A laboratory integrator builds automated sample preparation into customers' existing benches. Each site has its own racks, vessels and host computer, so the integrator needs a benchtop liquid handling robot that can be taught on the spot. One probe draws a measured volume from one vessel, delivers it to another and is washed between samples. The host runs everything; nobody works a keypad.

Staff set racks down from the front, often with both hands full, so the deck must be open in front and above. The robot runs through the working day in a heated room. Aqueous samples and buffers drip and are sometimes spilled over the machine; they must not reach mains parts. The probe must find the surface of conductive liquids. Technicians must be able to open the machine for service while it stays connected.

| Need | Target or limit |
|---|---|
| Yearly volume | 60 |
| Field reached by the probe | at least 300 × 250 mm |
| Vessels | cleared up to 100 mm high; mouths from 10 mm |
| Lowest point of the tip | within 10 mm of the deck |
| Speed | 400 mm/s across, 150 mm/s vertically |
| Load carried at the probe | 0.1 kg |
| Volume drawn at once | at least 0.9 ml |
| Volume step | 0.2 µl or finer |
| Repeatability at the tip | ±0.5 mm |
| Space in use, with reagent bottle and tubing | 550 wide, 650 deep, 700 mm high |
| Mass | 25 kg at most |
| Supply | 230 V mains, detachable IEC cord, 150 W rated |
| Host connection | RS232, nine-pin D-sub |
| Racks | existing holes for four pins, 6 mm across and 4 mm high, 132 × 157 mm apart |

The designer's answer:

## What the open deck decides

Racks come in from the front, so nothing may stand there. The probe has to hang from something held only at the rear. I put an upright housing behind the deck and run a cantilevered arm along it: X along the housing, Y along the arm, Z in a vertical rack. Travels are 330, 275 and 105 mm.

The worst case is the probe at the nose end. It is then 342 mm ahead of the front X shaft, and any tilt of the carriage is magnified there.

| Choice | Alternative | Why it loses |
|---|---|---|
| Cantilevered arm | Bridge on a second rail | The front rail stands where racks are loaded |
| 20 mm X shafts | 12 mm shafts | They bend (20/12)⁴ = 7.7 times as far: over 2 mm at the probe |
| Z motor at the arm's root | Z motor on the Y slide | Spine and rail block leave 53 − 8.5 − 10 = 34.5 mm in the arm; the motor is 42 mm square, and 34 mm long without its shaft |
| Syringe on the right end plate | Syringe on the arm | An estimated 0.8 kg more would ride on the X axis |

## Holding the nose up

Two hardened shafts lie 115 mm apart. The carriage has two ball bushings on the front shaft and one on the rear: three are enough to guide it.

I estimate the moving mass at 3.1 kg. That puts about 50 N down on the front shaft and 20 N up on the rear one. Over the 445 mm span, 50 × 445³/(48 × 210,000 × 7,854) = 0.056 mm in front and 0.022 mm behind. At the probe this becomes 0.056 × 457/115 + 0.022 × 342/115 = 0.3 mm. It varies smoothly along X, so teaching the positions takes it out.

The shaft ends sit in milled carriers resting on pins in the end plates. The front shaft has a bore, the rear one a slot. The carriage therefore sets the spacing before the shafts are locked.

Inside the arm, an 8.5 mm aluminium spine carries the Y rail against a milled rib. The outer casing is a slotted tube screwed to it.

## Turning Z from the far end of the arm

A 5.5 mm square shaft runs the length of the arm. A brass pinion slides along it with the Y slide and drives the rack, so no motor or switch rides on the slide.

The pinion runs in its own bushes in the slide. If the shaft had to take the 30 N tooth force at mid-span, it would bend by about 2 mm. As it is, the teeth load it with torque alone. Its twist at 0.18 N m moves the rack about 0.04 mm.

The rack is a tube ground to 5.97 mm with a 3 mm bore for the 2 mm probe. This leaves 0.8 mm under the teeth, and 0.6 mm at the probe guide's seat in the lower end; a 4 mm bore would leave 0.3 mm. A shoulder screw on a flat keeps the rack from turning.

## Force on each axis

| Axis | Needed | Available |
|---|---|---|
| X | 3.1 kg × 2 m/s² = 6 N, plus friction and bellows | 0.9 N m / 7.96 mm = 113 N at 1.5 A; 0.9 A limits it to about 65 N; belt teeth rated 90 N |
| Y | 0.3 kg × 2 m/s² = 0.6 N, plus friction | 0.4 N m / 7.96 mm = 50 N, limited to 45 N; belt teeth rated 54 N |
| Z | under 2 N to lift rack and load, plus the drag of a friction pad still to be added | 0.25 N m × 0.4 × 36/17 / 6 mm = 35 N before losses |
| Syringe | seal friction and suction | 60 N running, 120 N peak |

X and Y move 50 mm a motor turn, so 400 mm/s is 8 turns a second. The four steppers have no encoders. Each axis homes on a slotted optical switch. For Z, a geared disc passes one hole through its switch in the stroke, which gives one home signal.

The mains switch is at the rear, out of reach of whoever loads the racks. A latching stop button therefore stands beside the deck's front edge and cuts the 24 V to all four motor drivers. Its contacts take 5 A, and the fuse before them is 4 A. After its release the controller's firmware, which isn't in the model yet, must move nothing until the host orders a homing.

## Measuring and washing

A 4.6 mm glass syringe with a 60 mm stroke holds 16.6 mm² × 60 mm = 0.997 ml. A 2 mm lead screw gives 6,000 full steps, or 0.17 µl each. A three-port valve switches it between bottle and probe.

The probe is coaxial: needle and sleeve are the two electrodes of the level detector. It is flushed in a well that spills into a surrounding bowl with a drain.

## Keeping tube, lead and water where they belong

The tube and the probe's lead must not cross the arm's slot. They go round the right end plate to a bent rod whose boom swings over the middle of the field. From its last tie, 564 mm above the bench, 360 mm hangs free; the far corner needs √(225² + 225²) = 318 mm.

Two pleated bellows close the arm's opening. They run on two rods, which back them up against a pushing hand. The left one opens to 375.5 mm and closes to 45.5 mm.

The hood meets the rear plate on a foam gasket. A sloping tray roofs the mains inlet and the power supply, and four holes drain the deck behind the panel. A rubber boot covers the inlet's tabs: with the rear plate open and the cord in, a hand could otherwise touch them live. The boot's end stands 3.5 mm ahead of the tray, so each wire must be sealed into its hole, or drops could follow it in. A 20-way ribbon rolls between cross beam and carriage to feed the arm's motors and switches.

## Making sixty a year

Sixty sets don't repay moulds or press tools. I use sheet, bar and extruded sections, and buy motors, rails, bushings, belts, syringe, valve, probe, stop button and supply.

| Pieces | Material | Process and what it asks |
|---|---|---|
| Deck, stiffeners, cross beam, stop bracket | steel DC01, 2 mm | laser and brake; 2 mm inside bends; powder or zinc |
| End plates, rear plate, bearing retainer | stainless 304, 3 and 2 mm | laser; flat |
| Front panel, hood, drip tray, bellows frames | aluminium 5052 | laser; all but the frames are bent |
| Carriage, carriers, spine, root plate, slide, belt anchor, pump frame, drive plate, clamps, blocks, arm cap | aluminium 6061 | milling; paired seats cut in one set-up |
| Arm casing | aluminium 6063 | sawn box extrusion, slots milled |
| X shafts | hardened shaft steel | stock, faced and chamfered |
| Rack | stainless 304 tube | turned, ground, teeth cut |
| Square shaft, pins, bellows rods | stainless 303 | turned from bar |
| Support rod | spring stainless 301 | wire bending |
| Pinion; index disc | brass; acetal | turned and hobbed |
| Rack insert, syringe adaptor; wash parts | acetal; PP | turned |
| Probe guide | aluminium 6061 | turned, anodised |
| Two circuit boards | FR4 | etched and soldered |

## Building it and opening it again

The deck, end plates, beam and panel form the frame. The stop button is screwed to the deck's skirt next, while its lead can still be plugged in. The arm is built in the open on the bench and its casing slid over it. Then the rack is fed in. The arm, on its carriage and shafts, is lowered on to the carrier pins. Belt, bellows, hood and rear plate follow.

The rear plate is the service door. Its leads have loops, so it can be laid on the bench with its inner leads connected.

## Check against the brief

| Target | Verdict |
|---|---|
| 60 a year | the processes suit it, but the 57 × 64 mm box section may need an extrusion die of its own: suppliers must be asked before release |
| Open deck | met: only pins and wash bowl stand on the deck ahead of the panel, and the arm parks at the right, 76 mm beyond the nearest pins' centres |
| Field | met: 330 × 275 mm, taking in the bowl and all four pins |
| Vessels, lowest point | met: tip 7.5 to 112.5 mm above the deck; the guide that enters tall vessels is 7 mm across |
| Speeds | to be tested under load |
| 0.1 kg | met: under 2 N against 35 N before losses; the friction pad's drag must fit in the difference |
| 0.9 ml; 0.2 µl | volume met: 0.997 ml; step to be tested: 0.17 µl a full step, before play and bending in the pump's drive |
| ±0.5 mm | to be tested; 0.06 mm play in the rack's bushes gives ±0.25 mm at the lowest tip, and an X or Y half step is 0.125 mm |
| Space | met: about 517 × 589 × 597 mm, stop button included |
| 25 kg | to be weighed; budget 19.7 kg, sum of the pieces estimated at 21.7 kg |
| Supply | met: C14 inlet, 90–264 V, 150 W supply; a 4 A fuse at 24 V holds the controller to 96 W |
| RS232 | met by the nine-pin D-sub socket; running and teaching by the host can't be shown without the firmware |
| Racks | met: four pins 6 mm across and 4 mm high, 132 × 157 mm apart |
| Surface finding, washing, spills | to be tested |
| Working day in a heated room | not shown: 38 slots vent the housing, without a fan; supply, drivers and motors must be measured against their rated temperatures |
| Service while connected | not met: the inner leads reach, but the mains plug is then under the plate. Clip-on legs must hold the plate level behind the housing, support rod out, high enough for plug and hand beneath; the leads' reach has to be tried that way |

I know of these weak spots and accept none:

- There is no relief valve. With a blocked probe the pump can reach 120 N/16.6 mm² = 7.2 MPa and overload the fluid path. One must go between syringe and three-port valve, leading to waste and set below the rated pressure of the weakest part, which has to be looked up.
- Lost steps go unnoticed until the next homing, so a sample may reach the wrong vessel. The integrator has yet to say whether homing between samples is enough; if not, the motors need encoders.
- Without power, only friction and the Z motor's detent torque hold the rack up, and the detent can't catch a rack that is already moving. To keep the needle from sinking on to a hand, a spring-loaded friction pad must drag on the square shaft's rear end with well over 2 N × 6 mm = 12 mN m, and be tested by pressing the stop button while the rack goes down at 150 mm/s with 0.1 kg on the probe.
- Under power the needle can come down on a hand with about 30 N, and the stop button helps only once pressed. A light curtain that cuts the drivers' 24 V would guard the deck and leave it open.

The model that follows has no relief valve, friction pad, light curtain or legs yet. The first three hold up its release because people could be hurt, and the legs because technicians can't otherwise work with the cord plugged in.

design.py (build123d, millimetres) builds the pieces and their assembly, and ends with product, the parts list, where each made piece names the folder of its shop programs. Its other words: bodies: what moves as one, the first standing still; joins: how the copies of a body hold; joints: a tree, each at 0 in the pose drawn; holds_by: the pair that keeps a setting, or hand, or load; stops: copies that meet at the end of a range; couples: gears, screws, belts and cables; cables: drawn only; order: each copy with the way it comes from, and how far; show: about six seconds of the product at work; beside: lies by the product; slings: cloth or cord fast to two bodies; yearly: how many are made in a year; spec: the ratings, loads, sizes and flows of such a product; drives: what moves each axis; tools: tool points with their payload; unit: two parts of one bought reducer or screw; tolerances: datums, sizes and fits that matter, by piece. Part 1 of 4:

FILE: design.py
"""Beeline 3 benchtop liquid handler: X carriage behind bellows, Y slide in a cantilevered arm, Z rack, syringe pump."""

import math
from functools import cache

from build123d import *


UP, DOWN, LEFT, RIGHT, FRONT, BACK = (0, 0, 1), (0, 0, -1), (-1, 0, 0), (1, 0, 0), (0, -1, 0), (0, 1, 0)
SIDES = (-1, 1)
ON_BASE = (Align.CENTER, Align.CENTER, Align.MIN)
HANGING = (Align.CENTER, Align.CENTER, Align.MAX)

# ---------------------------------------------------------------- fasteners and fits
PITCH = {2: 0.4, 3: 0.5, 4: 0.7, 5: 0.8, 6: 1.0}
TAP_DRILL = {2: 1.6, 3: 2.5, 4: 3.3, 5: 4.2, 6: 5.0}
CLEARANCE = {3: 3.4, 4: 4.5}
SUNK_HEAD = {3: 5.6, 4: 7.5}  # DIN 965
CAP_HEAD = {3: 5.5, 4: 7.0}  # ISO 4762
COUNTERBORE = {3: 6, 4: 8}
CLINCH_HOLE = {3: 4.2, 4: 5.4, 6: 8.7}
CLINCH_BODY = {3: (6.3, 1.5), 4: (7.9, 2), 6: (11, 4)}
NUT = {3: (5.5, 2.4), 4: (7, 3.2), 6: (10, 3), 7: (11, 2)}  # across flats, height
STANDOFF_D, DOWEL_D, DOWEL_L = 4.2, 2.5, 12
DOWEL_TIGHT, DOWEL_SLIP = 2.48, 2.55  # reamed holes: pins are pressed into the first and slide into the second
LEAD_IN = 0.3
PRESS, BUSH_PRESS = 0.08, 0.04  # interference of a knurled plastic stem, and of a bought bush
RIB_H, RIB_W = 1, 3  # the edge that a profile rail is pushed against
PORT_D, PORT_PITCH, PORT_CORE, PORT_THREAD, FLUID_BORE = 6.35, 0.907, 5.5, 8, 1.5  # 1/4-28 UNF flat-bottom fluid port

# ---------------------------------------------------------------- housing
WIDTH, PLATE_T = 475, 3
HALF = WIDTH / 2 - PLATE_T
SHEET_T, BEND_R, SEAM, CORNER_GAP = 2, 2, 0.3, 0.5
BEND_OUT = SHEET_T + BEND_R
EDGE_BREAK = 0.3  # on the cut edges of sheet that a hand meets; the blanks get it on the brushing machine
SKIRT_Z, DECK_Z, DECK_FRONT = 5, 30, -362
REAR_Y = 165
DECK_REAR = REAR_Y - SHEET_T
BROW_Y, CREASE_Z, LIP_Z, SLOT_Z0, SLOT_Z1 = -28, 206, 230, 244, 311
HOOD_KNEE_Z, HOOD_RIDGE_Y, HOOD_Z = 324, 40, 340
PANEL_FOOT, HOOD_SKIRT, HOOD_SKIRT_Y = 22, 22, 50
GASKET_W, GASKET_T, GASKET_GAP, GASKET_TOP = 6, 3, 2, HOOD_Z - BEND_OUT - 0.5  # between hood and rear plate, squeezed by a third
HOOD_REAR, SEAM_SCREW_Z, SEAM_POST_D = DECK_REAR - GASKET_GAP, HOOD_Z - 16, 7.1
WEEP_X, WEEP_L = (20, 165), 12  # they drain the seam outward, clear of vents and sockets
PROUD = 3
TOP_Z = HOOD_Z + PROUD
REAR_STEP_X = (-205, -196)
LOCATORS = [(s * 66, y) for y in (-103, -260) for s in SIDES]
LOCATOR_D, LOCATOR_H, LOCATOR_STUD = 6, 4, 8
PANEL_SCREW_X, PANEL_SCREW_Z = 220, 191
FITTING_X, LAMP_Z, SOCKET_Z, KNOB_Z = 192, 158, 138, 114
BLOCK_L, BLOCK_T, BLOCK_H, BLOCK_PITCH, REAR_BLOCK_Z = 20, 12, 20, 11, 300
STIFFENER_X, STIFFENER_Y, HAT_W, HAT_BRIM, HAT_Z = 190, (-350, 148), 26, 16, 14
FEET_Y = (-330, 130)
SKIRT_SCREW_Z, SKIRT_SCREW_Y, REAR_SCREW_X = 15, (20, 85, 145), (-130, 0, 130)
PANEL_FOOT_Y, SPILL_HOLE_Y, SPILL_HOLE = 13, 32, 6
BEAD_Y, BEAD_H = (-1, 2.5), 3
HOOD_SCREWS = [(y, HOOD_Z - 13) for y in (65, 140)]
SUPPORT_X, SUPPORT_Z, SUPPORT_W, SUPPORT_T, SUPPORT_H = 214, 279, 48, 18, 26
SUPPORT_PITCH, SOCKET_Y, SOCKET_D, PROBE_PARK_D = 12, 7, 5.2, 3.6
SUPPORT_SCREWS = [(s * SUPPORT_PITCH / 2, -3) for s in SIDES]
MAST_D, MAST_H, MAST_R, MAST_PARK_Z = 5, 325, 12, 7  # the rod that holds the probe's tube and lead up
BOOM_L, BOOM_DROP, BOOM_SWING, MAST_HOLE = 400, 32, 31, 2.6  # in work it is swung so far from straight ahead, to the middle of the field
MAST_HOLES = [(SUPPORT_H / 2, BOOM_SWING), (SUPPORT_Z - MAST_PARK_Z, 90)]  # height and turn, for work and stowed
THUMB_L, DOG_D, DOG_L = 12, 2.5, 2
TIE_X, TIE_W, TIE_T, TIE_SPAN = (30, 200, 370), 2.5, 1, 2.1

# ---------------------------------------------------------------- wash station
BOWL_X, BOWL_Y = -149, -42
BOWL_FOOT_D, BOWL_FOOT_H, BOWL_D, BOWL_H, DRAIN_Z = 32, 23, 25, 86, 17
BOWL_BORE, BOWL_FLOOR, WELL_D, WELL_BORE, WELL_DEPTH, WELL_STEM, WELL_THREAD = 20, 13, 12, 7, 40, 10, 11
WELL_H, WEIR_W, WEIR_DEPTH = BOWL_H - 10, 2, 3
O_RING_BORE, O_RING_CORD, GLAND_Z, GLAND_W, GLAND_DEPTH = 7.5, 1.5, 8, 2, 1.2  # squeezed by a fifth
DRAIN_D, DRAIN_BORE, CUFF_D, CUFF_BORE, CUFF_L, BARB_D, KNOT_TWIST = 6, 3.5, 8, 4.4, 7, 5, 35
KNOT = [(-CUFF_L, 0, 0), (-11.5, 0, 0), (-17.5, 0.5, 0), (-23, -1, 1.5), (-25, -6.5, 2.5), (-22.5, -11.5, 1.5), (-17.5, -12, -2),
        (-14.5, -8, -4.5), (-14.5, -2, -6), (-14, 3.5, -5.5), (-14.5, 6.5, -0.5), (-16, 4, 5), (-17, -1.5, 6), (-18.5, -5.5, 2),
        (-21, -6.5, -3), (-24, -8, -8.5), (-26.5, -9, -12)]

X_RANGE, Y_RANGE, Z_RANGE, SYRINGE_RANGE = (-327, 3), (0, 275), (-68, 37), (-60, 0)
OVERRUN = 2  # from the end of a travel to its stop

# ---------------------------------------------------------------- bought drive parts
NEMA17 = dict(side=42, square=31, pilot=22, pilot_h=2, shaft=5, out=24, screw=3)
NEMA23 = dict(side=57, square=47.14, pilot=38.1, pilot_h=1.6, shaft=6.35, out=20.6, flange=5, hole=5)
X_MOTOR_L, Y_MOTOR_L, Z_MOTOR_L = 51, 40, 34
SHAFT_FLAT = 0.5
T_PITCH, T_TEETH, T_OD = 2.5, 20, 15.4  # T2.5 pulleys: 50 mm a turn
GT_PITCH, GT_SMALL, GT_LARGE = 2, 17, 36  # GT2 reduction of Z
GT_OD = {n: n * GT_PITCH / math.pi - 0.5 for n in (GT_SMALL, GT_LARGE)}
BELT_W, X_BELT_W, BELT_T = 6, 10, 0.6
BELT_BACK = T_OD / 2 + BELT_T
PULLEY_HUB, FLANGES = 6, 4  # a wheel is so much wider than its belt
IDLER_L, X_IDLER_L = BELT_W + FLANGES, X_BELT_W + FLANGES
PULLEY_L, PULLEY_MID, X_PULLEY_MID = PULLEY_HUB + IDLER_L, PULLEY_HUB + IDLER_L / 2, PULLEY_HUB + X_IDLER_L / 2
CLAMP_L, CLAMP_T, CLAMP_PITCH, CLAMP_TEETH = 20, 4, 10, 8
CLAMP_EDGE, CLAMP_REACH, CLAMP_HEEL = 0.5, 5.5, 9.5  # from the belt's edges
CLAMP_GAP, GROOVE_W, GROOVE_DEPTH = BELT_T - 0.1, 1.5, 0.8
GROOVES = [(k - (CLAMP_TEETH - 1) / 2) * T_PITCH for k in range(CLAMP_TEETH)]
CLAMPS_L = 2 * CLAMP_L + 1  # one clamp for each end of a belt
CLAMP_PLACES = [s * (CLAMPS_L - CLAMP_L) / 2 for s in SIDES]
RAIL_W, RAIL_H, RAIL_PITCH, RAIL_SEAT = 9, 6.5, 20, 3  # MGN9
RUNNER_W, RUNNER_H, RUNNER_L, RUNNER_HOLES = 20, 10, 40, (16, 15)  # MGN9H
BEARING_D, BEARING_BORE, BEARING_W, BEARING_RING = 16, 5, 5, 8.5  # 625, with C3 clearance, as both rings of the rear one are tight
BEARING_SEAT, SEAT_BAND = BEARING_D - 0.015, [-0.005, 0.006]  # 16 N6
BUSHING_D, BUSHING_L, BUSHING_GROOVE, EAR_W, CIRCLIP_T = 32, 45, 30.3, 28.3, 1.5  # LME20UU, DIN 471
SWITCH_PITCH, SWITCH_EAR, SWITCH_BEAM, SWITCH_W, SWITCH_SLOT = 19, 3, 13, 13.4, 5
BUMPER_D, BUMPER_H, BUMPER_BORE, BUMPER_PIN_L = 10, 8, 3.5, 14  # a rubber sleeve, stretched over a pressed-in pin
BUMPER_ASIDE, BUMPER_OVERRUN = 7.5, 1  # it stands beside the rail's middle, where the block's end face is solid
PAD_D, PAD_T = 8, 3

# ---------------------------------------------------------------- X axis
SHAFT_D, SHAFT_L, SHAFT_Y, SHAFT_Z = 20, 468, (25, 140), 212
CARRIER_T, CARRIER_R, CARRIER_CORNER, CARRIER_BORE, CARRIER_SLOT = 12, 16, 12, SHAFT_D + 0.03, 1
CARRIER_SCREWS = [(y + way * 21, SHAFT_Z + s * 8) for y, way in zip(SHAFT_Y, (1, -1)) for s in SIDES]
REST_D, REST_L, REST_TIGHT = 4, 8, 3.98  # pins in the end plates, on which the carriers lie; the bumpers' pins have the same fit
BEAM_Z, BEAM_Y, BEAM_SKIRT = 174, (26, 115), 21
BEAM_HOLE_Z = BEAM_Z - 13
BEAM_SCREWS = [(y, BEAM_HOLE_Z) for y in (45, 96)]
X_BELT_Y, X_MOTOR_X, X_IDLER_X = 66, -199, 212
X_BELT_Z = BEAM_Z + 1 + X_PULLEY_MID
IDLER_BLOCK_L, IDLER_BLOCK_W, IDLER_BLOCK_T, IDLER_SCREW_Y, TENSION = 24, 44, 7, 15.5, 3
CARRIAGE_U, CARRIAGE_W, CARRIAGE_T, EAR_R = -8.5, 76, 8, 20
EAR_X = (CARRIAGE_W - EAR_W) / 2
EARS = [(-EAR_X, SHAFT_Y[0]), (EAR_X, SHAFT_Y[0]), (-EAR_X, SHAFT_Y[1])]
ANCHOR_T, ANCHOR_Z, ANCHOR_PITCH = 12, BEAM_Z + 7, 28
ANCHOR_Y = X_BELT_Y - BELT_BACK - ANCHOR_T / 2
FLAG_L, FLAG_SEAT, X_FLAG_Y, X_SWITCH_X, BEAM_CLIP_X = 20, 8, 49, 193, 160
X_BUFFER_BORE, X_BUFFER_D, X_OVERRUN = SHAFT_D - 0.5, 28, 1  # a buffer has 2 to give before the bushing meets a corner block
RIBBON_Y, RIBBON_SLOT_X, RIBBON_T, RIBBON_SQUEEZE = 89, 50, 0.9, 0.1
BAR_L, BAR_W, BAR_T, BAR_PITCH, BAR_REBATE = 39, 8, 4, 31, 26  # the ribbon's clamps
BEAM_BAR_X, CARRIAGE_BAR_X = 30, 29

# ---------------------------------------------------------------- arm: u across, y along, w up from its middle
ARM_X, ARM_Z, ARM_W, ARM_H, ARM_R = 170.5, 277.5, 57, 64, 2.5
NOSE_Y, CAP_T, CAP_LIP, CAP_EDGE_R = -363, 3, 0.5, 1
ARM_WALL, CASING_REAR, CAP_SPIGOT, CAP_RIM, NEST = 2, 2, 9.5, 6, 0.3
CASING_FRONT = NOSE_Y + CAP_T
ROOM_U, ROOM_W = ARM_W / 2 - ARM_WALL, ARM_H / 2 - ARM_WALL
ROD_U, ROD_Y, ROD_SLOT, TOP_SLOT_END = 5, -42, 7.5, -24
KEY_WAY_IN = 8
CAP_SCREW_U, CAP_SCREW_Y = -7, -355
BELLOWS_Y, PLEAT_W, FOLDS, CLOTH_T = -25.5, 12, 28, 0.3
FRAME_W, FRAME_SCREW_Y, FRAME_SCREW_W = 26.5, -5, 20
BELLOWS_H, STAY_D, STAY_W, STAY_THREAD = 87, 5, 38, 7  # the bellows runs on two rods, behind the lip and the brow
STAY_L, STAY_SLOT = WIDTH - PLATE_T - 0.5, (7, 6)  # a slot in each pleat, 5.6 clear along the rod when the bellows is right open
# inside the arm
SPINE_T, SPINE_FRONT, SPINE_REAR, SPINE_STEP_Y, SPINE_TOP, TAIL_TOP, TAIL_RISE = 8.5, -342, 118, 8, 29, 45, (15, 25)
SPINE_BACK = -ROOM_U  # the casing lies on the spine's back and lower edge
SPINE_FACE = SPINE_BACK + SPINE_T
SPINE_U = SPINE_FACE - 4  # line of the screws in its edges
SEAT_W = -38
CARRIAGE_Z = ARM_Z + SEAT_W
SPINE_BOLT_Y, SPINE_DOWEL_Y, CASING_SCREW_Y = (72, 110), (62, 97), (-60, -180, -300)
WINDOW_Y, WINDOW_L, WINDOW_H, WINDOW_W = (-285, -225, -165, -105, -45), 50, 24, 9
RAIL_Z, DRIVE_W = -15, 14
Y_RAIL_L, Y_RAIL_HOLES = 318, 16
Y_RAIL_Y = ROD_Y - Y_RANGE[1] / 2
Y_BELT_U, Y_MOTOR_Y, Y_IDLER_Y, Y_TENSION = SPINE_FACE + IDLER_L / 2, 95, -331, 1.5
Y_BUMPER_Y = ROD_Y + RUNNER_L / 2 + BUMPER_OVERRUN + BUMPER_D / 2
Y_SWITCH_Y, LEAD_HOLE, LEAD_BORE = 13, 12, 4  # a lead goes through with its plug on, and a split bush after it
NOSE_T, NOSE_SCREW_W, NOSE_DOWEL_W, NOSE_RELIEF = 8, (-24, 3), (-6, 23), (22, 8)
ROOT_Y, ROOT_T, ROOT_SCREW_W, ROOT_DOWEL_W = 30, 8, (-22, -10), (-32, -2)
ROOT_OUTLINE = [(SPINE_FACE, -37.5), (36, -37.5), (36, 8), (13, 42), (0, 42), (0, 24), (-8, 14), (-8, 3), (SPINE_FACE, 3)]
SHOULDER_BORE, SPACER_L = 12, ROOT_T - BEARING_W
RETAINER_BORE, RETAINER_D, RETAINER_PITCH, RETAINER_EAR = 13, 20, 25, 9
SLIDE_U0, SLIDE_U1, SLIDE_Y, SLIDE_W, SLIDE_TAIL, SLIDE_GRIP = SPINE_FACE + RUNNER_H, 23, 14, 28, 48, 5
RELIEF_U, TONGUE_U, NOTCH_U = SLIDE_U0 + 3.5, Y_BELT_U - BELT_W / 2 - CLAMP_EDGE, Y_BELT_U + BELT_W / 2 + CLAMP_HEEL + 0.5
LIP_U, LIP_W = SLIDE_U0 - 2, RAIL_Z + RUNNER_W / 2
TONGUE_W, TONGUE_Y = DRIVE_W - BELT_BACK, SLIDE_TAIL - CLAMPS_L / 2
POSTS, POST_H = [(u, y) for u in (-10, 22) for y in (85, 127)], 6

# ---------------------------------------------------------------- Z axis
ROD_D, ROD_L, ROD_Z, INSERT_H = 6, 193, 188, 2.5
RACK_D = ROD_D - 0.03  # ground to h6: it runs with 0.04 to 0.06 of play in its bushes, once they are pressed in
ROD_BORE = 3
ROD_SEAT, INSERT_D, INSERT_L, INSERT_BORE, INSERT_MOUTH = 3.5, 6.5, 6, 2.1, 4
PROBE_D, PROBE_L, COLLAR_D, COLLAR_H, BOOT_H = 2, 278, 8, 12, 12
NEEDLE_D, NEEDLE_BORE, LINER_D, LINER_END, SLEEVE_END = 1.1, 0.8, 1.5, 1.5, 5  # the ends are measured from the tip
GUIDE_D, GUIDE_H, GUIDE_STEM, GUIDE_CONE, GUIDE_NOSE, GUIDE_MOUTH = 7, 8, 5, 2.5, 4, 2.7
MODULE, PINION_TEETH, PINION_FACE, PINION_L, PINION_MOUTH, BACKLASH = 0.3, 40, 5.5, 16, 8, 0.03
PINION_R, RACK_LINE, RACK_PITCH = MODULE * PINION_TEETH / 2, ROD_D / 2 - MODULE, MODULE * math.pi
PINION_U = ROD_U + RACK_LINE + PINION_R
MESH_Z = ARM_Z + DRIVE_W - ROD_Z
RACK_GAPS = range(-109, 78)  # tooth gaps, counted from the one in mesh; they face the right end
RACK_FLAT, KEY_GAP, KEY_W, KEY_TOUCH = 2.4, 0.1, 1.5, 1.3  # the flat is measured from the rack's axis
KEY_D, KEY_L, KEY_THREAD, KEY_HEAD, KEY_PLAY = 4, 16, 6, 7, 0.02  # shoulder screw
KEY_Y = RACK_FLAT + KEY_GAP + KEY_D / 2
KEY_SEAT = SLIDE_U1 - RELIEF_U - KEY_THREAD - KEY_L
KEY_HOLE = [(KEY_HEAD + 0.5, KEY_SEAT), (KEY_D, KEY_SEAT + KEY_L + 0.3), (KEY_D - 0.2, KEY_SEAT + KEY_L + 0.8), (3, SLIDE_U1 - RELIEF_U)]  # diameters and depths
KEY_RUN = [ARM_Z + KEY_W - ROD_Z - z + s * (OVERRUN + KEY_TOUCH) for z, s in zip(Z_RANGE[::-1], SIDES)]
RACK_BUSH, PINION_BUSH = dict(bore=ROD_D, d=8, length=8, flange=12), dict(bore=10, d=13, length=12, flange=16)
PINION_HUB, RUNNING = PINION_BUSH["bore"] - 0.04, 0.08
SQUARE, SQUARE_PLAY, JOURNAL_L, END_FLOAT, CENTRE_HOLE = 5.5, 0.06, 5.5, 1.5, 1.5
FRONT_JOURNAL, REAR_BAND = BEARING_BORE - 0.01, [-0.002, 0.006]  # 5 f6 slides in its ring, 5 j6 grips it
Z_CENTRES = 28.9  # for a closed belt of 112 mm
Z_MOTOR_W = DRIVE_W - Z_CENTRES
Z_PULLEY_Y = ROOT_Y - SPACER_L
INDEX_MODULE, INDEX_TEETH, DISC_TEETH, INDEX_LEAN = 0.5, 20, 72, 108  # the disc turns 0.8 times in a stroke
INDEX_Y, INDEX_FACE, INDEX_HUB = ROOT_Y + ROOT_T, 5, 12  # the bought pinion behind the root plate
DISC_AXLE, DISC_FLOAT, DISC_HUB, DISC_STEP, DISC_T = 10, 0.2, 8, 1, 3
DISC_L, INDEX_CENTRES = DISC_AXLE - DISC_FLOAT, INDEX_MODULE * (INDEX_TEETH + DISC_TEETH) / 2
DISC_U, DISC_W = PINION_U + INDEX_CENTRES * math.cos(math.radians(INDEX_LEAN)), DRIVE_W + INDEX_CENTRES * math.sin(math.radians(INDEX_LEAN))
INDEX_D, INDEX_R = 4, DISC_U - SPINE_FACE - SWITCH_BEAM
INDEX_TURN = INDEX_LEAN - 5.5 * 360 / DISC_TEETH  # the hole opens the beam from 5 mm below the rack's top stop up to that stop
SQUARE_L, SQUARE_END = Z_PULLEY_Y - PULLEY_L - SPINE_FRONT, INDEX_Y + INDEX_FACE + PULLEY_HUB - SPINE_FRONT
SCREW_FLATS = [[y - SPINE_FRONT + s * 2.25 for s in SIDES] for y in (Z_PULLEY_Y - PULLEY_HUB / 2, INDEX_Y + INDEX_FACE + PULLEY_HUB / 2)]

# ---------------------------------------------------------------- syringe pump on the right end plate
PUMP_Y, PUMP_Z0, PUMP_Z1, PUMP_W, PUMP_REACH, PUMP_T = 138, 38, 161, 42, 56, 6
PUMP_NOTCH_Y, PUMP_NOTCH_Z = 11, 120
PUMP_SCREWS = [(-15, 52), (-15, 140), (15, 140)]
PUMP_RAIL_L, PUMP_RAIL_HOLES, PUMP_RAIL_Z, PUMP_RIB_Z = 103, 5, 100, (50, 135)
RUNNER_Z = PUMP_RAIL_Z - SYRINGE_RANGE[0] / 2
LEAD_X, LEAD_D, LEAD, LEAD_L = -34.5, 8, 2, 116
LEAD_NUT_D, LEAD_NUT_HOLE, LEAD_FLANGE, LEAD_FLANGE_T, LEAD_NUT_PCD = 10.2, 10.5, 22, 3.5, 16
DRIVE_Z, DRIVE_T, DRIVE_W_HALF, UPRIGHT_T = 115, 6, 12, 5
SOLID_STOP, GLASS_GAP = OVERRUN + 1, OVERRUN + 2.5  # above the stroke's end: the drive plate meets the frame; the piston would meet the glass
UPRIGHT_H = PUMP_Z1 - PUMP_T - SOLID_STOP - DRIVE_Z
DRIVE_BACK = -PUMP_T - RUNNER_H
PUMP_SWITCH_X, PUMP_FLAG_L = LEAD_X - 15.5, 35
VALVE_T, VALVE_W, VALVE_H, VALVE_PORT_Z, COIL_H = 24, 22, 26, 17, 30
SYRINGE_X, SYRINGE_Y, TONGUE_B = PLATE_T + VALVE_T / 2, 16, 8
BARREL_Z, BARREL_L, BARREL_D, BARREL_BORE = 121, 78, 9, 4.6  # 1 ml in 60 mm
PORT_DEPTH, SEAL_T, SEAL_SQUEEZE, ADAPTOR_D, ADAPTOR_H = 10, 1, 0.25, 12, 14  # the shoulders seat when the washers are squeezed by a fifth
SEAL_D, SEAL_BORE = 5.2, 3  # a washer fills four fifths of its room
ADAPTOR_Z = BARREL_Z + BARREL_L
VALVE_Z = ADAPTOR_Z + ADAPTOR_H
VALVE_SCREWS, VALVE_SEAT = [(s * 6.5, 5) for s in SIDES], 1.5
VALVE_WIRE_HOLE, VALVE_CLIPS = (106, 135), ((130, 250), (108, 180))

# ---------------------------------------------------------------- electrics
SUPPLY_X, SUPPLY_Z, SUPPLY_SIZE, SUPPLY_PITCH = -40, 113, (159, 97, 30), 78  # it hangs on the rear plate, under the drip tray
TERMINAL_W, TERMINAL_Z, TERMINAL_PITCH, BARRIER_H = 14, 18, 9.5, 9
TRAY_X, TRAY_Z, TRAY_L, TRAY_W, TRAY_FALL = -86, 167, 264, 36, 1.5  # it falls to the left, past the inlet
TRAY_BACK, TRAY_LIP, TRAY_SCREW_Z, TRAY_PITCH, TRAY_DRAIN = 17, 12, 11, 180, (-223, 135)
BOARD_X, BOARD_Y, BOARD_L, BOARD_W, BOARD_T, STANDOFF_L = 65, 95, 160, 100, 1.6, 10
BOARD_Z = DECK_Z - SHEET_T + STANDOFF_L
BOARD_HOLES = [(x, s * 45) for x in (-75, 0, 75) for s in SIDES]
BOARD_PLUGS = dict(supply=(-72, 26), x_motor=(-44, 42), ribbon=(-4, 33), pump_motor=(36, 42), valve=(60, 42), serial=(-72, -30), stop=(40, -42),
                   x_home=(73, 29), pump_home=(73, 14), lamp=(73, -1), probe=(73, -15), knob=(73, -30))
JUNCTION_U, JUNCTION_Y, JUNCTION_W, JUNCTION_L = 6, 115, 42, 70
JUNCTION_HOLES = [(u - JUNCTION_U, y - JUNCTION_Y) for u, y in POSTS]
JUNCTION_PLUGS = dict(ribbon=(6, -9), z_motor=(-12, -16), y_motor=(-12, -1), y_home=(-10, 28), z_home=(6, 28))
BEAM_EARTH_X, REAR_EARTH, TAG_T, TAG_L, LOCK_WASHER_T, STUD_D = -150, (-133, 106), 0.8, 16, 0.5, 4
INLET_X, INLET_Z, INLET_W, INLET_H, INLET_PITCH = -170, 88, 27.5, 47.5, 40
INLET_TABS, INLET_BOOT, BOOT_WALL = ((-7, 14), (7, 14), (0, -12)), (-40, -9), 1.5  # the boot's floor and mouth, from the inlet's flange
SERIAL_X, SERIAL_Z, SERIAL_PITCH = 95, 105, 25
LOW_VENT_Z, HIGH_VENT_Z = 49, 290
VENTS = [(x, z) for z in (LOW_VENT_Z, HIGH_VENT_Z) for x in range(-140, -30, 9)] + [(x, LOW_VENT_Z) for x in range(40, 140, 9)]
VENT_W, VENT_L = 3, 30
CLIP_BORE, CLIP_H = 6, 4.2
PROBE_LEAD_D, PLUG_D, PLUG_L, PLUG_HANG = 2, 7, 16, (66, 42)
LEAD_CLIPS = ((55, SOCKET_Z), (80, 240), (115, 305))  # on the right end plate: they take the probe's lead round the end of the arm's slot
BOTTLE_X, BOTTLE_Y, BOTTLE_D, BOTTLE_H = 190, 198, 56, 118
STOP_Y, STOP_L, STOP_SHELF, STOP_LEG, STOP_PITCH = -304, 96, 44.5, 21, 82  # the stop button's bracket, on the deck's right skirt
STOP_BOX, STOP_BOX_X, STOP_BOX_PITCH, STOP_BOX_THREAD, STOP_STEM = (40, 64, 34), 24.5, 44, 9, 10
STOP_WIRE_HOLE, STOP_CLIPS = (30, 50), (-200, -70)


# ================================================================ helpers
def spots(points, way):
    """A place at each point, with its z along way: out of the face that a hole or screw enters."""
    return [Location(Plane(origin=p, z_dir=way)) for p in points]


def sunk(places, depth):
    return [p * Pos(0, 0, -depth) for p in places]


def turned_over(places, depth):
    return [p * Rot(180, 0, 0) for p in sunk(places, depth)]


def within(frame, places):
    return [frame * p for p in places]


def where(place, *offset):
    return tuple((place * Pos(*(offset or (0, 0, 0)))).position)


def square(side):
    return [(a * side / 2, b * side / 2) for a in SIDES for b in SIDES]


def turned(profile):
    """A solid of revolution about z from (radius, z) corners."""
    with BuildPart() as part:
        with BuildSketch(Plane.XZ):
            Polygon(*profile, align=None)
        revolve(axis=Axis.Z)
    return part.part


def slab(x, y, z, mode=Mode.ADD):
    """A box between two values on each axis."""
    with Locations((min(x), min(y), min(z))):
        Box(abs(x[1] - x[0]), abs(y[1] - y[0]), abs(z[1] - z[0]), align=Align.MIN, mode=mode)


def rod(d, z0, z1, mode=Mode.ADD):
    with Locations((0, 0, min(z0, z1))):
        Cylinder(d / 2, abs(z1 - z0), align=ON_BASE, mode=mode)


def cut(places, profile):
    tool = turned([(0, 0), *profile])
    with Locations(*places):
        add(tool, mode=Mode.SUBTRACT)


def point(d):
    """Length of a 118 degree drill's point."""
    return d / 2 / math.tan(math.radians(59))


def drilled(places, d, depth):
    cut(places, [(d / 2, 0), (d / 2, -depth), (0, -depth)])


def blind(places, d, depth):
    cut(places, [(d / 2, 0), (d / 2, -depth), (0, -depth - point(d))])


def reamed(places, d, depth, through=True):
    """A close hole with a lead-in; a blind one ends in its pilot drill."""
    pilot = round(d - 0.2, 1)
    end = [(pilot / 2, -depth), (pilot / 2, -depth - 0.5), (0, -depth - 0.5 - point(pilot))]
    cut(places, [(d / 2 + LEAD_IN, 0), (d / 2, -LEAD_IN), (d / 2, -depth), *([(0, -depth)] if through else end)])


def tapped(places, m, depth):
    """A blind thread, and its tap drill three pitches deeper."""
    core, floor = TAP_DRILL[m], depth + 3 * PITCH[m]
    cut(places, [(m / 2, 0), (m / 2, -depth), (core / 2, -depth), (core / 2, -floor), (0, -floor - point(core))])


def countersunk(places, m, depth):
    head, hole = SUNK_HEAD[m] / 2, CLEARANCE[m] / 2
    cut(places, [(head, 0), (hole, hole - head), (hole, -depth), (0, -depth)])


def counterbored(places, m, seat, depth):
    head, hole = COUNTERBORE[m] / 2, CLEARANCE[m] / 2
    cut(places, [(head, 0), (head, -seat), (hole, -seat), (hole, -depth), (0, -depth)])


def folded(plane, path):
    """Section of a folded sheet: one face follows the path, the metal lies to its right."""
    face = [Vector(p) for p in path]
    ways = [(b - a).normalized() for a, b in zip(face, face[1:])]
    normals = [Vector(w.Y, -w.X) for w in ways]
    mitres = [normals[0], *((a + b) / (1 + a.dot(b)) for a, b in zip(normals, normals[1:])), normals[-1]]
    other = [p + m * SHEET_T for p, m in zip(face, mitres)]
    with BuildSketch(plane) as section:
        Polygon(*other, *face[::-1], align=None)
        for k in range(1, len(face) - 1):
            radii = (BEND_R, BEND_OUT) if ways[k - 1].cross(ways[k]).Z > 0 else (BEND_OUT, BEND_R)
            for corner, radius in zip((face[k], other[k]), radii):
                fillet(section.vertices().sort_by_distance(corner)[0], radius)
    return section.sketch


def break_edges(edges, by):
    """Breaks a sheet's cut edges; by = 0 gives the piece as the laser leaves it."""
    if by:
        chamfer(edges, by)


def rims(sheet, across):
    """The edges of a sheet's lowest and highest face along an axis, without those that only cross its thickness."""
    ends = sheet.edges().group_by(across)
    return (ends[0] + ends[-1]).filter_by(lambda edge: edge.length > 2 * SHEET_T)


# ================================================================ where the screws go
def on_ends(points, sides=SIDES):
    """Places on the outer faces of the end plates."""
    return [p for s in sides for p in spots([(s * WIDTH / 2, y, z) for y, z in points], (s, 0, 0))]


ARM = Pos(ARM_X, 0, ARM_Z)
SLIDE = ARM * Pos(0, ROD_Y, 0)
CARRIAGE = Pos(ARM_X + CARRIAGE_U, 0, 0)
PUMP = Pos(HALF, PUMP_Y, 0)
BOWL = Pos(BOWL_X, BOWL_Y, DECK_Z)
SYRINGE = PUMP * Pos(SYRINGE_X, SYRINGE_Y, 0)
VALVE = SYRINGE * Pos(0, 0, VALVE_Z)
PROBE_REST, MAST_SEAT = SUPPORTS = [Pos(s * SUPPORT_X, REAR_Y, SUPPORT_Z) for s in SIDES]
TRAY = Pos(TRAY_X, DECK_REAR, TRAY_Z) * Rot(0, -TRAY_FALL, 0)
SUPPLY = Location(Plane((SUPPLY_X, DECK_REAR, SUPPLY_Z), x_dir=RIGHT, z_dir=FRONT))
STOP = Pos(HALF, STOP_Y, SKIRT_Z)
STOP_HOUSING = STOP * Pos(STOP_BOX_X, 0, SHEET_T)

SKIRT_SCREWS = [(y, SKIRT_SCREW_Z) for y in SKIRT_SCREW_Y]
BLOCKS = [(SHEET_T + BLOCK_T / 2, PANEL_SCREW_Z), (DECK_REAR - BLOCK_T / 2, REAR_BLOCK_Z)]
BLOCK_SCREWS = [(y, z + s * BLOCK_PITCH / 2) for y, z in BLOCKS for s in SIDES]
END_SCREWS = SKIRT_SCREWS + BEAM_SCREWS + HOOD_SCREWS + BLOCK_SCREWS + CARRIER_SCREWS
RESTS = [(y, SHAFT_Z - CARRIER_R - REST_D / 2) for y in SHAFT_Y]
STAYS = [(BELLOWS_Y + PLEAT_W / 2, ARM_Z + s * STAY_W) for s in SIDES]
FRAME_SCREWS = [(FRAME_SCREW_Y, s * FRAME_SCREW_W) for s in SIDES]
PUMP_END_SCREWS = [(PUMP_Y + y, z) for y, z in PUMP_SCREWS]

panel_screws = spots([(s * PANEL_SCREW_X, 0, PANEL_SCREW_Z) for s in SIDES], FRONT)
panel_foot_screws = spots([(x, PANEL_FOOT_Y, DECK_Z - SHEET_T) for x in REAR_SCREW_X], DOWN)
rear_low_screws = spots([(x, REAR_Y, SKIRT_SCREW_Z) for x in REAR_SCREW_X], BACK)
rear_high_screws = spots([(s * PANEL_SCREW_X, REAR_Y, REAR_BLOCK_Z) for s in SIDES], BACK)
seam_screws = spots([(x, REAR_Y, SEAM_SCREW_Z) for x in REAR_SCREW_X], BACK)
tray_screws = spots([(s * TRAY_PITCH / 2, SHEET_T, TRAY_SCREW_Z) for s in SIDES], BACK)
inlet_screws = spots([(INLET_X + s * INLET_PITCH / 2, REAR_Y, INLET_Z) for s in SIDES], BACK)
serial_screws = spots([(SERIAL_X + s * SERIAL_PITCH / 2, REAR_Y, SERIAL_Z) for s in SIDES], BACK)
rear_earth = spots([(REAR_EARTH[0], REAR_Y, REAR_EARTH[1])], BACK)
support_screws = spots([(x, -SHEET_T, z) for x, z in SUPPORT_SCREWS], FRONT)
probe_park, mast_socket = spots([(x, SOCKET_Y, SUPPORT_H / 2) for x in (0, SUPPORT_PITCH)], UP)
thumb_screw = spots([(SUPPORT_PITCH, SUPPORT_T, 0)], BACK)
locators = spots([(x, y, DECK_Z) for x, y in LOCATORS], UP)
supply_screws = spots([(SUPPLY_X + s * SUPPLY_PITCH / 2, REAR_Y, SUPPLY_Z) for s in SIDES], BACK)
standoffs = spots([(BOARD_X + x, BOARD_Y + y, DECK_Z - SHEET_T) for x, y in BOARD_HOLES], UP)
feet = [Pos(s * STIFFENER_X, y, 0) for s in SIDES for y in FEET_Y]
stop_screws = spots([(SHEET_T, s * STOP_PITCH / 2, SKIRT_SCREW_Z - SKIRT_Z) for s in SIDES], RIGHT)
stop_threads = spots([(0, s * STOP_BOX_PITCH / 2, 0) for s in SIDES], DOWN)
stop_box_screws = sunk(within(Pos(STOP_BOX_X, 0, SHEET_T), stop_threads), -SHEET_T)
lamp, probe_socket, knob = spots([(FITTING_X, 0, z) for z in (LAMP_Z, SOCKET_Z, KNOB_Z)], FRONT)

shaft_locks = spots([(0, y, SHAFT_Z + CARRIER_R) for y in SHAFT_Y], UP)
beam_earth = Location(Plane((BEAM_EARTH_X, BEAM_Y[1], BEAM_HOLE_Z), x_dir=RIGHT, z_dir=BACK))
x_motor = Pos(X_MOTOR_X, X_BELT_Y, BEAM_Z - SHEET_T)
x_motor_nuts = spots([(X_MOTOR_X + a, X_BELT_Y + b, BEAM_Z) for a, b in square(NEMA23["square"])], UP)
idler_block = Pos(X_IDLER_X, X_BELT_Y, BEAM_Z)
idler_block_screws = spots([(X_IDLER_X, X_BELT_Y + s * IDLER_SCREW_Y, BEAM_Z) for s in SIDES], UP)
x_idler = idler_block * Pos(0, 0, IDLER_BLOCK_T)
x_switch = Pos(X_SWITCH_X, X_FLAG_Y, BEAM_Z) * Rot(0, 0, 90)
anchor_screws = spots([(s * ANCHOR_PITCH / 2, ANCHOR_Y, CARRIAGE_Z) for s in SIDES], UP)
x_flag = spots([(CLAMPS_L / 2, X_FLAG_Y, BEAM_Z + SWITCH_BEAM)], RIGHT)
x_clamps = [Location(Plane((x, X_BELT_Y - BELT_BACK, X_BELT_Z), x_dir=LEFT, z_dir=BACK)) for x in CLAMP_PLACES]
clamp_holes = {w: spots([(s * CLAMP_PITCH / 2, w / 2 + CLAMP_REACH, 0) for s in SIDES], UP) for w in (BELT_W, X_BELT_W)}
x_clamp_screws = [clamp * hole for clamp in x_clamps for hole in clamp_holes[X_BELT_W]]
switch_holes = spots([(s * SWITCH_PITCH / 2, 0, 0) for s in SIDES], UP)
beam_bar = Pos(BEAM_BAR_X, RIBBON_Y, BEAM_Z)
carriage_bar = Pos(CARRIAGE_BAR_X, RIBBON_Y, CARRIAGE_Z - CARRIAGE_T) * Rot(180, 0, 0)
bar_holes = spots([(0, s * BAR_PITCH / 2, 0) for s in SIDES], UP)
beam_nuts = within(x_switch, switch_holes) + within(beam_bar, bar_holes)
spine_bolts = spots([(SPINE_U, y, SEAT_W) for y in SPINE_BOLT_Y], DOWN)
spine_dowels = spots([(SPINE_U, y, SEAT_W) for y in SPINE_DOWEL_Y], DOWN)
posts = spots([(u, y, SEAT_W) for u, y in POSTS], UP)
ARM_ON_CARRIAGE = Pos(-CARRIAGE_U, 0, ARM_Z)

y_rail = Location(Plane((SPINE_FACE, Y_RAIL_Y, RAIL_Z), x_dir=BACK, z_dir=RIGHT))
y_runner = Location(Plane((SPINE_FACE, ROD_Y, RAIL_Z), x_dir=BACK, z_dir=RIGHT))
y_motor = Location(Plane((SPINE_BACK, Y_MOTOR_Y, DRIVE_W), x_dir=UP, z_dir=RIGHT))
y_idler = Location(Plane((SPINE_FACE, Y_IDLER_Y, DRIVE_W), x_dir=BACK, z_dir=RIGHT))
y_bumper = spots([(SPINE_FACE, Y_BUMPER_Y, RAIL_Z - BUMPER_ASIDE)], RIGHT)
y_switch = Location(Plane((SPINE_FACE, Y_SWITCH_Y, RAIL_Z), x_dir=UP, z_dir=RIGHT))
z_switch = Location(Plane((SPINE_FACE, INDEX_Y + DISC_STEP + DISC_T / 2, DISC_W), x_dir=BACK, z_dir=RIGHT))
y_clamps = [Location(Plane((Y_BELT_U, TONGUE_Y + y, TONGUE_W), x_dir=FRONT, z_dir=UP)) for y in CLAMP_PLACES]
y_clamp_screws = [clamp * hole for clamp in y_clamps for hole in clamp_holes[BELT_W]]
y_flag = spots([(SPINE_FACE + SWITCH_BEAM, SLIDE_TAIL, RAIL_Z)], BACK)
rack_bushes = [p for s in SIDES for p in spots([(ROD_U, 0, s * SLIDE_W)], (0, 0, s))]
pinion_bushes = [p for s in SIDES for p in spots([(PINION_U, s * SLIDE_Y, DRIVE_W)], (0, s, 0))]
disc_axle = spots([(DISC_U, INDEX_Y, DISC_W)], BACK)
retainer = Location(Plane((PINION_U, ROOT_Y, DRIVE_W), x_dir=RIGHT, z_dir=FRONT))
retainer_holes = spots([(s * RETAINER_PITCH / 2, 0, 0) for s in SIDES], UP)
key_screw = spots([(SLIDE_U1, KEY_Y, KEY_W)], RIGHT)
key_way_in = spots([(ARM_W / 2, ROD_Y + KEY_Y, KEY_W)], RIGHT)
guide_screw = spots([(0, GUIDE_D / 2, (GUIDE_H - GUIDE_CONE) / 2)], BACK)
z_motor = Location(Plane((PINION_U, ROOT_Y + ROOT_T, Z_MOTOR_W), x_dir=RIGHT, z_dir=FRONT))
motor_holes = spots([(a, b, 0) for a, b in square(NEMA17["square"])], UP)
runner_holes = spots([(a * RUNNER_HOLES[0] / 2, b * RUNNER_HOLES[1] / 2, RUNNER_H) for a in SIDES for b in SIDES], UP)
casing_screws = spots([(SPINE_U, y, -ARM_H / 2) for y in CASING_SCREW_Y], DOWN)
cap_screws = [p for s in SIDES for p in spots([(CAP_SCREW_U, CAP_SCREW_Y, s * ARM_H / 2)], (0, 0, s))]
nose_screws = spots([(SPINE_U, SPINE_FRONT, w) for w in NOSE_SCREW_W], FRONT)
nose_dowels = spots([(SPINE_U, SPINE_FRONT, w) for w in NOSE_DOWEL_W], FRONT)
root_screws = spots([(SPINE_FACE, ROOT_Y + ROOT_T / 2, w) for w in ROOT_SCREW_W], LEFT)
root_dowels = spots([(SPINE_FACE, ROOT_Y + ROOT_T / 2, w) for w in ROOT_DOWEL_W], LEFT)
left_frame_screws, right_frame_screws = (spots([(s * ARM_W / 2, y, w) for y, w in FRAME_SCREWS], (s, 0, 0)) for s in SIDES)
end_frame_screws = [p for s in SIDES for p in spots([(s * HALF, y, ARM_Z + w) for y, w in FRAME_SCREWS], (-s, 0, 0))]

pump_rail = Location(Plane((-PUMP_T, 0, PUMP_RAIL_Z), x_dir=UP, z_dir=LEFT))
pump_runner = Location(Plane((-PUMP_T, 0, RUNNER_Z), x_dir=UP, z_dir=LEFT))
pump_motor = Location(Plane((LEAD_X, 0, PUMP_Z1), x_dir=BACK, z_dir=DOWN))
pump_switch = Location(Plane((PUMP_SWITCH_X, 0, PUMP_Z1 - PUMP_T), x_dir=BACK, z_dir=DOWN))
pump_bumper = spots([(-PUMP_T, -BUMPER_ASIDE, RUNNER_Z + SYRINGE_RANGE[0] - RUNNER_L / 2 - BUMPER_OVERRUN - BUMPER_D / 2)], LEFT)
lead_nut_screws = spots([(LEAD_X, s * LEAD_NUT_PCD / 2, DRIVE_Z - DRIVE_T) for s in SIDES], DOWN)
pump_flag = spots([(PUMP_SWITCH_X, 0, DRIVE_Z)], UP)
valve_screws = spots([(VALVE_T / 2, y, z) for y, z in VALVE_SCREWS], RIGHT)
valve_ports = [p for s in SIDES for p in spots([(0, s * VALVE_W / 2, VALVE_PORT_Z)], (0, s, 0))]


def rail_holes(count, every=1):
    return spots([((k - (count - 1) / 2) * RAIL_PITCH, 0, 0) for k in range(0, count, every)], UP)


y_rail_screws = within(y_rail, rail_holes(Y_RAIL_HOLES, 3))
pump_rail_screws = within(pump_rail, rail_holes(PUMP_RAIL_HOLES, 2))


# ================================================================ housing
def make_deck(edge=EDGE_BREAK):
    with BuildPart() as deck:
        lengthwise = [(DECK_FRONT, SKIRT_Z), (DECK_FRONT, DECK_Z), (DECK_REAR, DECK_Z), (DECK_REAR, SKIRT_Z)]
        extrude(folded(Plane.YZ, lengthwise), amount=HALF - BEND_OUT, both=True)
        across = [(-HALF, SKIRT_Z), (-HALF, DECK_Z), (HALF, DECK_Z), (HALF, SKIRT_Z)]
        extrude(folded(Plane.XZ.offset(-DECK_FRONT - BEND_OUT), across), amount=DECK_REAR - DECK_FRONT - 2 * BEND_OUT, dir=BACK)
        # The front skirt laps the side skirts, and the two corners are welded shut
        slab((-HALF, HALF), (DECK_FRONT, DECK_FRONT + SHEET_T), (SKIRT_Z, DECK_Z - BEND_OUT))
        for s in SIDES:
            slab((s * HALF, s * (HALF - SHEET_T)), (DECK_FRONT + SHEET_T + CORNER_GAP, DECK_FRONT + BEND_OUT), (SKIRT_Z, DECK_Z - BEND_OUT))
        skirts, corners = deck.edges().group_by(Axis.Z)[0], deck.edges().filter_by(Axis.Z).group_by(Axis.Y)[0]
        break_edges(skirts.filter_by(lambda e: e.length > 2 * SHEET_T) + corners, edge)
        drilled(locators + panel_foot_screws, CLEARANCE[4], SHEET_T)
        drains = [*[(x, SPILL_HOLE_Y) for x in REAR_SCREW_X], TRAY_DRAIN]  # behind the panel, and under the drip tray's end
        drilled(spots([(x, y, DECK_Z) for x, y in drains], UP), SPILL_HOLE, SHEET_T)
        drilled(turned_over(standoffs, 0), STANDOFF_D, SHEET_T)
        drilled([BOWL], STUD_D, SHEET_T)
        drilled(sunk(on_ends(SKIRT_SCREWS), PLATE_T) + sunk(rear_low_screws, SHEET_T) + within(STOP, sunk(stop_screws, SHEET_T)), CLINCH_HOLE[4], SHEET_T)
    return deck.part


def make_stiffener(edge=EDGE_BREAK):
    """Top hat under the deck, which carries two feet"""
    top, web, brim = DECK_Z - SHEET_T, HAT_Z + SHEET_T, HAT_W / 2 + HAT_BRIM
    with BuildPart() as hat:
        path = [(-brim, top), (-HAT_W / 2, top), (-HAT_W / 2, web), (HAT_W / 2, web), (HAT_W / 2, top), (brim, top)]
        extrude(folded(Plane.XZ.offset(-STIFFENER_Y[0]), path), amount=STIFFENER_Y[1] - STIFFENER_Y[0], dir=BACK)
        break_edges(rims(hat, Axis.X) + rims(hat, Axis.Y), edge)
        drilled(spots([(0, y, web) for y in FEET_Y], UP), CLINCH_HOLE[6], SHEET_T)
    return hat.part


def end_plate(side, edge):
    outward, here = (side, 0, 0), Pos(-side * HALF, 0, 0)

    def outside(points):
        return within(here, on_ends(points, [side]))

    with BuildPart() as plate:
        with BuildSketch(Plane.YZ) as outline:
            Polygon((-PROUD, SKIRT_Z), (REAR_Y, SKIRT_Z), (REAR_Y, TOP_Z), (HOOD_RIDGE_Y, TOP_Z), (BROW_Y - PROUD, HOOD_KNEE_Z + PROUD),
                    (BROW_Y - PROUD, LIP_Z - 1), (-PROUD, CREASE_Z - 1), align=None)
            fillet(outline.vertices(), 2)
            if side > 0:  # way for the pump's tongue
                with Locations((PUMP_Y + SYRINGE_Y, DRIVE_Z - DRIVE_T / 2 + SYRINGE_RANGE[0] / 2)):
                    RectangleRounded(TONGUE_B + 2, DRIVE_T - SYRINGE_RANGE[0] + 8, 1.5, mode=Mode.SUBTRACT)
        extrude(amount=PLATE_T, dir=outward)
        break_edges(rims(plate, Axis.X), edge)
        countersunk(outside(END_SCREWS), 4, PLATE_T)
        reamed(outside(RESTS), REST_TIGHT, PLATE_T)
        drilled(outside([(y, ARM_Z + w) for y, w in FRAME_SCREWS]), 3, PLATE_T)
        if side < 0:  # the bellows' rods are screwed to this plate
            countersunk(outside(STAYS), 3, PLATE_T)
        else:  # they slide in through this one, which also carries pump and valve
            drilled(outside(STAYS), STAY_D + 0.2, PLATE_T)
            countersunk(outside(PUMP_END_SCREWS), 4, PLATE_T)
            drilled(outside([(PUMP_Y + SYRINGE_Y + y, VALVE_Z + z) for y, z in VALVE_SCREWS]), 3, PLATE_T)
            drilled(outside([VALVE_WIRE_HOLE, STOP_WIRE_HOLE]), LEAD_HOLE, PLATE_T)
    return plate.part


def make_left_end_plate(edge=EDGE_BREAK):
    return end_plate(-1, edge)


def make_right_end_plate(edge=EDGE_BREAK):
    return end_plate(1, edge)


def make_front_panel(edge=EDGE_BREAK):
    with BuildPart() as panel:
        path = [(PANEL_FOOT, DECK_Z), (0, DECK_Z), (0, CREASE_Z), (BROW_Y, LIP_Z), (BROW_Y, SLOT_Z0)]
        extrude(folded(Plane.YZ, path), amount=HALF - SEAM, both=True)
        break_edges(panel.edges().filter_by(Axis.X).group_by(Axis.Z)[-1], edge)
        countersunk(panel_screws, 4, SHEET_T)
        drilled(sunk(panel_foot_screws, SHEET_T), CLINCH_HOLE[4], SHEET_T)
        drilled([lamp, probe_socket], 6.2, SHEET_T)
        drilled([knob], 7.2, SHEET_T)
    return panel.part

def make_hood(edge=EDGE_BREAK):
    relief, low = HOOD_SKIRT_Y - SHEET_T, HOOD_Z - HOOD_SKIRT
    with BuildPart() as hood:
        path = [(BROW_Y, SLOT_Z1), (BROW_Y, HOOD_KNEE_Z), (HOOD_RIDGE_Y, HOOD_Z), (relief, HOOD_Z)]
        extrude(folded(Plane.YZ, path), amount=HALF - SEAM, both=True)
        break_edges(hood.edges().filter_by(Axis.X).group_by(Axis.Z)[0], edge)
        slab((BEND_OUT + 1 - HALF, HALF - BEND_OUT - 1), (relief, HOOD_SKIRT_Y), (HOOD_Z - SHEET_T, HOOD_Z))
        skirts = [(-HALF, low), (-HALF, HOOD_Z), (HALF, HOOD_Z), (HALF, low)]
        extrude(folded(Plane.XZ.offset(-HOOD_SKIRT_Y), skirts), amount=HOOD_REAR - BEND_OUT - HOOD_SKIRT_Y, dir=BACK)
        # The rear flange carries the gasket. It laps the side skirts, and the two corners are welded shut
        extrude(folded(Plane.YZ, [(HOOD_SKIRT_Y, HOOD_Z), (HOOD_REAR, HOOD_Z), (HOOD_REAR, low)]), amount=HALF - BEND_OUT, both=True)
        slab((-HALF, HALF), (HOOD_REAR - SHEET_T, HOOD_REAR), (low, HOOD_Z - BEND_OUT))
        for s in SIDES:
            slab((s * HALF, s * (HALF - SHEET_T)), (HOOD_REAR - BEND_OUT, HOOD_REAR - SHEET_T - CORNER_GAP), (low, HOOD_Z - BEND_OUT))
        drilled(sunk(on_ends(HOOD_SCREWS), PLATE_T), CLINCH_HOLE[4], SHEET_T)
        drilled(sunk(seam_screws, SHEET_T + GASKET_GAP), SEAM_POST_D, SHEET_T)
    return hood.part


def make_rear_plate(edge=EDGE_BREAK):
    side = HALF - SEAM
    with BuildPart() as plate:
        with BuildSketch(Plane.XZ.offset(-REAR_Y)) as outline:
            Polygon((-side, SKIRT_Z), (side, SKIRT_Z), (side, TOP_Z + 1), (REAR_STEP_X[1], TOP_Z + 1), (REAR_STEP_X[0], HOOD_Z + 1),
                    (-side, HOOD_Z + 1), align=None)
            fillet(outline.vertices(), 1)
            with Locations(*VENTS):
                SlotOverall(VENT_L, VENT_W, rotation=90, mode=Mode.SUBTRACT)
            with Locations(*[(x, GASKET_TOP + VENT_W / 2) for x in WEEP_X]):
                SlotOverall(WEEP_L, VENT_W, mode=Mode.SUBTRACT)
            with Locations((INLET_X, INLET_Z)):  # IEC 60320 C14 inlet module
                RectangleRounded(INLET_W, INLET_H, 1, mode=Mode.SUBTRACT)
            with Locations((SERIAL_X, SERIAL_Z)):  # nine-pin D-sub
                RectangleRounded(18.6, 10.2, 2, mode=Mode.SUBTRACT)
        extrude(amount=SHEET_T, dir=FRONT)
        break_edges(rims(plate, Axis.Y), edge)
        drilled(rear_low_screws + rear_high_screws + seam_screws + rear_earth, CLEARANCE[4], SHEET_T)
        drilled(inlet_screws + serial_screws + supply_screws + within(TRAY, tray_screws), CLEARANCE[3], SHEET_T)
        drilled([block * p for block in SUPPORTS for p in support_screws], CLEARANCE[3], SHEET_T)
    return plate.part


def make_drip_tray():
    """Roofs the supply and the inlet, and leads what runs down the rear plate past them"""
    with BuildPart() as tray:
        extrude(folded(Plane.YZ, [(0, TRAY_BACK), (0, 0), (-TRAY_W, 0), (-TRAY_W, TRAY_LIP)]), amount=TRAY_L / 2, both=True)
        drilled(sunk(tray_screws, SHEET_T), CLINCH_HOLE[3], SHEET_T)
    return tray.part


def make_stop_bracket():
    """Holds the stop button beside the deck's front edge"""
    with BuildPart() as bracket:
        extrude(folded(Plane.XZ.offset(STOP_L / 2), [(STOP_SHELF, 0), (0, 0), (0, STOP_LEG)]), amount=STOP_L, dir=BACK)
        fillet(bracket.edges().filter_by(Axis.Z).group_by(Axis.X)[-1], 4)
        drilled(stop_screws, CLEARANCE[4], SHEET_T)
        drilled(stop_box_screws, CLEARANCE[3], SHEET_T)
    return bracket.part


def make_corner_block():
    """Joins the front panel or the rear plate to an end plate, which it meets at x = 0"""
    with BuildPart() as block:
        Box(BLOCK_L, BLOCK_T, BLOCK_H, align=(Align.MIN, Align.CENTER, Align.CENTER))
        tapped(spots([(0, 0, s * BLOCK_PITCH / 2) for s in SIDES], LEFT), 4, 8)
        # countersunk, so that the panel screw's head clears it
        cut(spots([(HALF - PANEL_SCREW_X, -BLOCK_T / 2, 0)], FRONT), [(2.6, 0), (2, -0.6), (2, -BLOCK_T), (0, -BLOCK_T)])
    return block.part


def make_support_block():
    """The probe hangs in the left one when it is not in use; the right one holds the support rod."""
    with BuildPart() as block:
        Box(SUPPORT_W, SUPPORT_T, SUPPORT_H, align=(Align.CENTER, Align.MIN, Align.CENTER))
        fillet(block.edges().filter_by(Axis.Z).group_by(Axis.Y)[-1], 3)
        tapped(sunk(support_screws, SHEET_T), 3, 9)
        drilled([probe_park], PROBE_PARK_D, SUPPORT_H)
        drilled([mast_socket], SOCKET_D, SUPPORT_H)
        drilled(thumb_screw, 4, SUPPORT_T - SOCKET_Y)
    return block.part


def make_support_rod():
    """Stowed behind the housing. For work it is drawn up and swung over the deck. The thumb screw's point enters a cross hole in either place"""
    with BuildPart() as mast:
        with BuildLine() as path:
            FilletPolyline((0, 0, 0), (0, 0, MAST_H), (-BOOM_L, 0, MAST_H), (-BOOM_L, 0, MAST_H - BOOM_DROP), radius=MAST_R)
        with BuildSketch():
            Circle(MAST_D / 2)
        sweep(path=path.line)
        with Locations(*[Pos(0, 0, z) * Rot(0, 0, turn) for z, turn in MAST_HOLES]):
            Cylinder(MAST_HOLE / 2, 2 * MAST_D, rotation=(0, 90, 0), mode=Mode.SUBTRACT)
    return mast.part


def make_locating_pin():
    r, core = LOCATOR_D / 2, 1.45
    return turned([(0, -LOCATOR_STUD), (1.5, -LOCATOR_STUD), (2, 0.5 - LOCATOR_STUD), (2, -1.5), (core, -1.5), (core, 0), (r, 0),
                   (r, LOCATOR_H - 0.8), (r - 0.8, LOCATOR_H), (0, LOCATOR_H)])


def make_wash_bowl():
    with BuildPart() as bowl:
        add(turned([(WELL_STEM / 2, 0), (BOWL_FOOT_D / 2 - 0.5, 0), (BOWL_FOOT_D / 2, 0.5), (BOWL_FOOT_D / 2, BOWL_FOOT_H - 0.5),
                    (BOWL_FOOT_D / 2 - 0.5, BOWL_FOOT_H), (BOWL_D / 2, BOWL_FOOT_H), (BOWL_D / 2, BOWL_H - 0.5), (BOWL_D / 2 - 0.5, BOWL_H),
                    (BOWL_BORE / 2, BOWL_H), (BOWL_BORE / 2, BOWL_FLOOR), (WELL_STEM / 2 + LEAD_IN, BOWL_FLOOR), (WELL_STEM / 2, BOWL_FLOOR - LEAD_IN)]))
        drilled(spots([(-BOWL_FOOT_D / 2, 0, DRAIN_Z)], LEFT), 6, 8)
    return bowl.part


def make_wash_well():
    """The probe is flushed in it. It spills through its slot, which also takes a screwdriver; its shoulder clamps the bowl to the deck"""
    stem, root, low, high = (WELL_STEM - RUNNING) / 2, WELL_STEM / 2 - GLAND_DEPTH, GLAND_Z - GLAND_W / 2, GLAND_Z + GLAND_W / 2
    with BuildPart() as well:
        add(turned([(0, 0.5), (stem - 0.5, 0.5), (stem, 1), (stem, low), (root, low), (root, high), (stem, high), (stem, BOWL_FLOOR),
                    (WELL_D / 2, BOWL_FLOOR), (WELL_D / 2, WELL_H), (0, WELL_H)]))
        blind(spots([(0, 0, WELL_H)], UP), WELL_BORE, WELL_DEPTH)
        slab((-WEIR_W / 2, WEIR_W / 2), (-WELL_D, WELL_D), (WELL_H - WEIR_DEPTH, WELL_H), Mode.SUBTRACT)
        tapped(spots([(0, 0, 0.5)], DOWN), 4, WELL_THREAD)
    return well.part


def make_bellows_frame():
    with BuildPart() as frame:
        with BuildSketch(Plane.YZ):
            with Locations((BELLOWS_Y + FRAME_W / 2, 0)):
                RectangleRounded(FRAME_W, ARM_H, 1)
            with Locations(*FRAME_SCREWS):
                Circle(CLEARANCE[3] / 2, mode=Mode.SUBTRACT)
        extrude(amount=SHEET_T)
    return frame.part
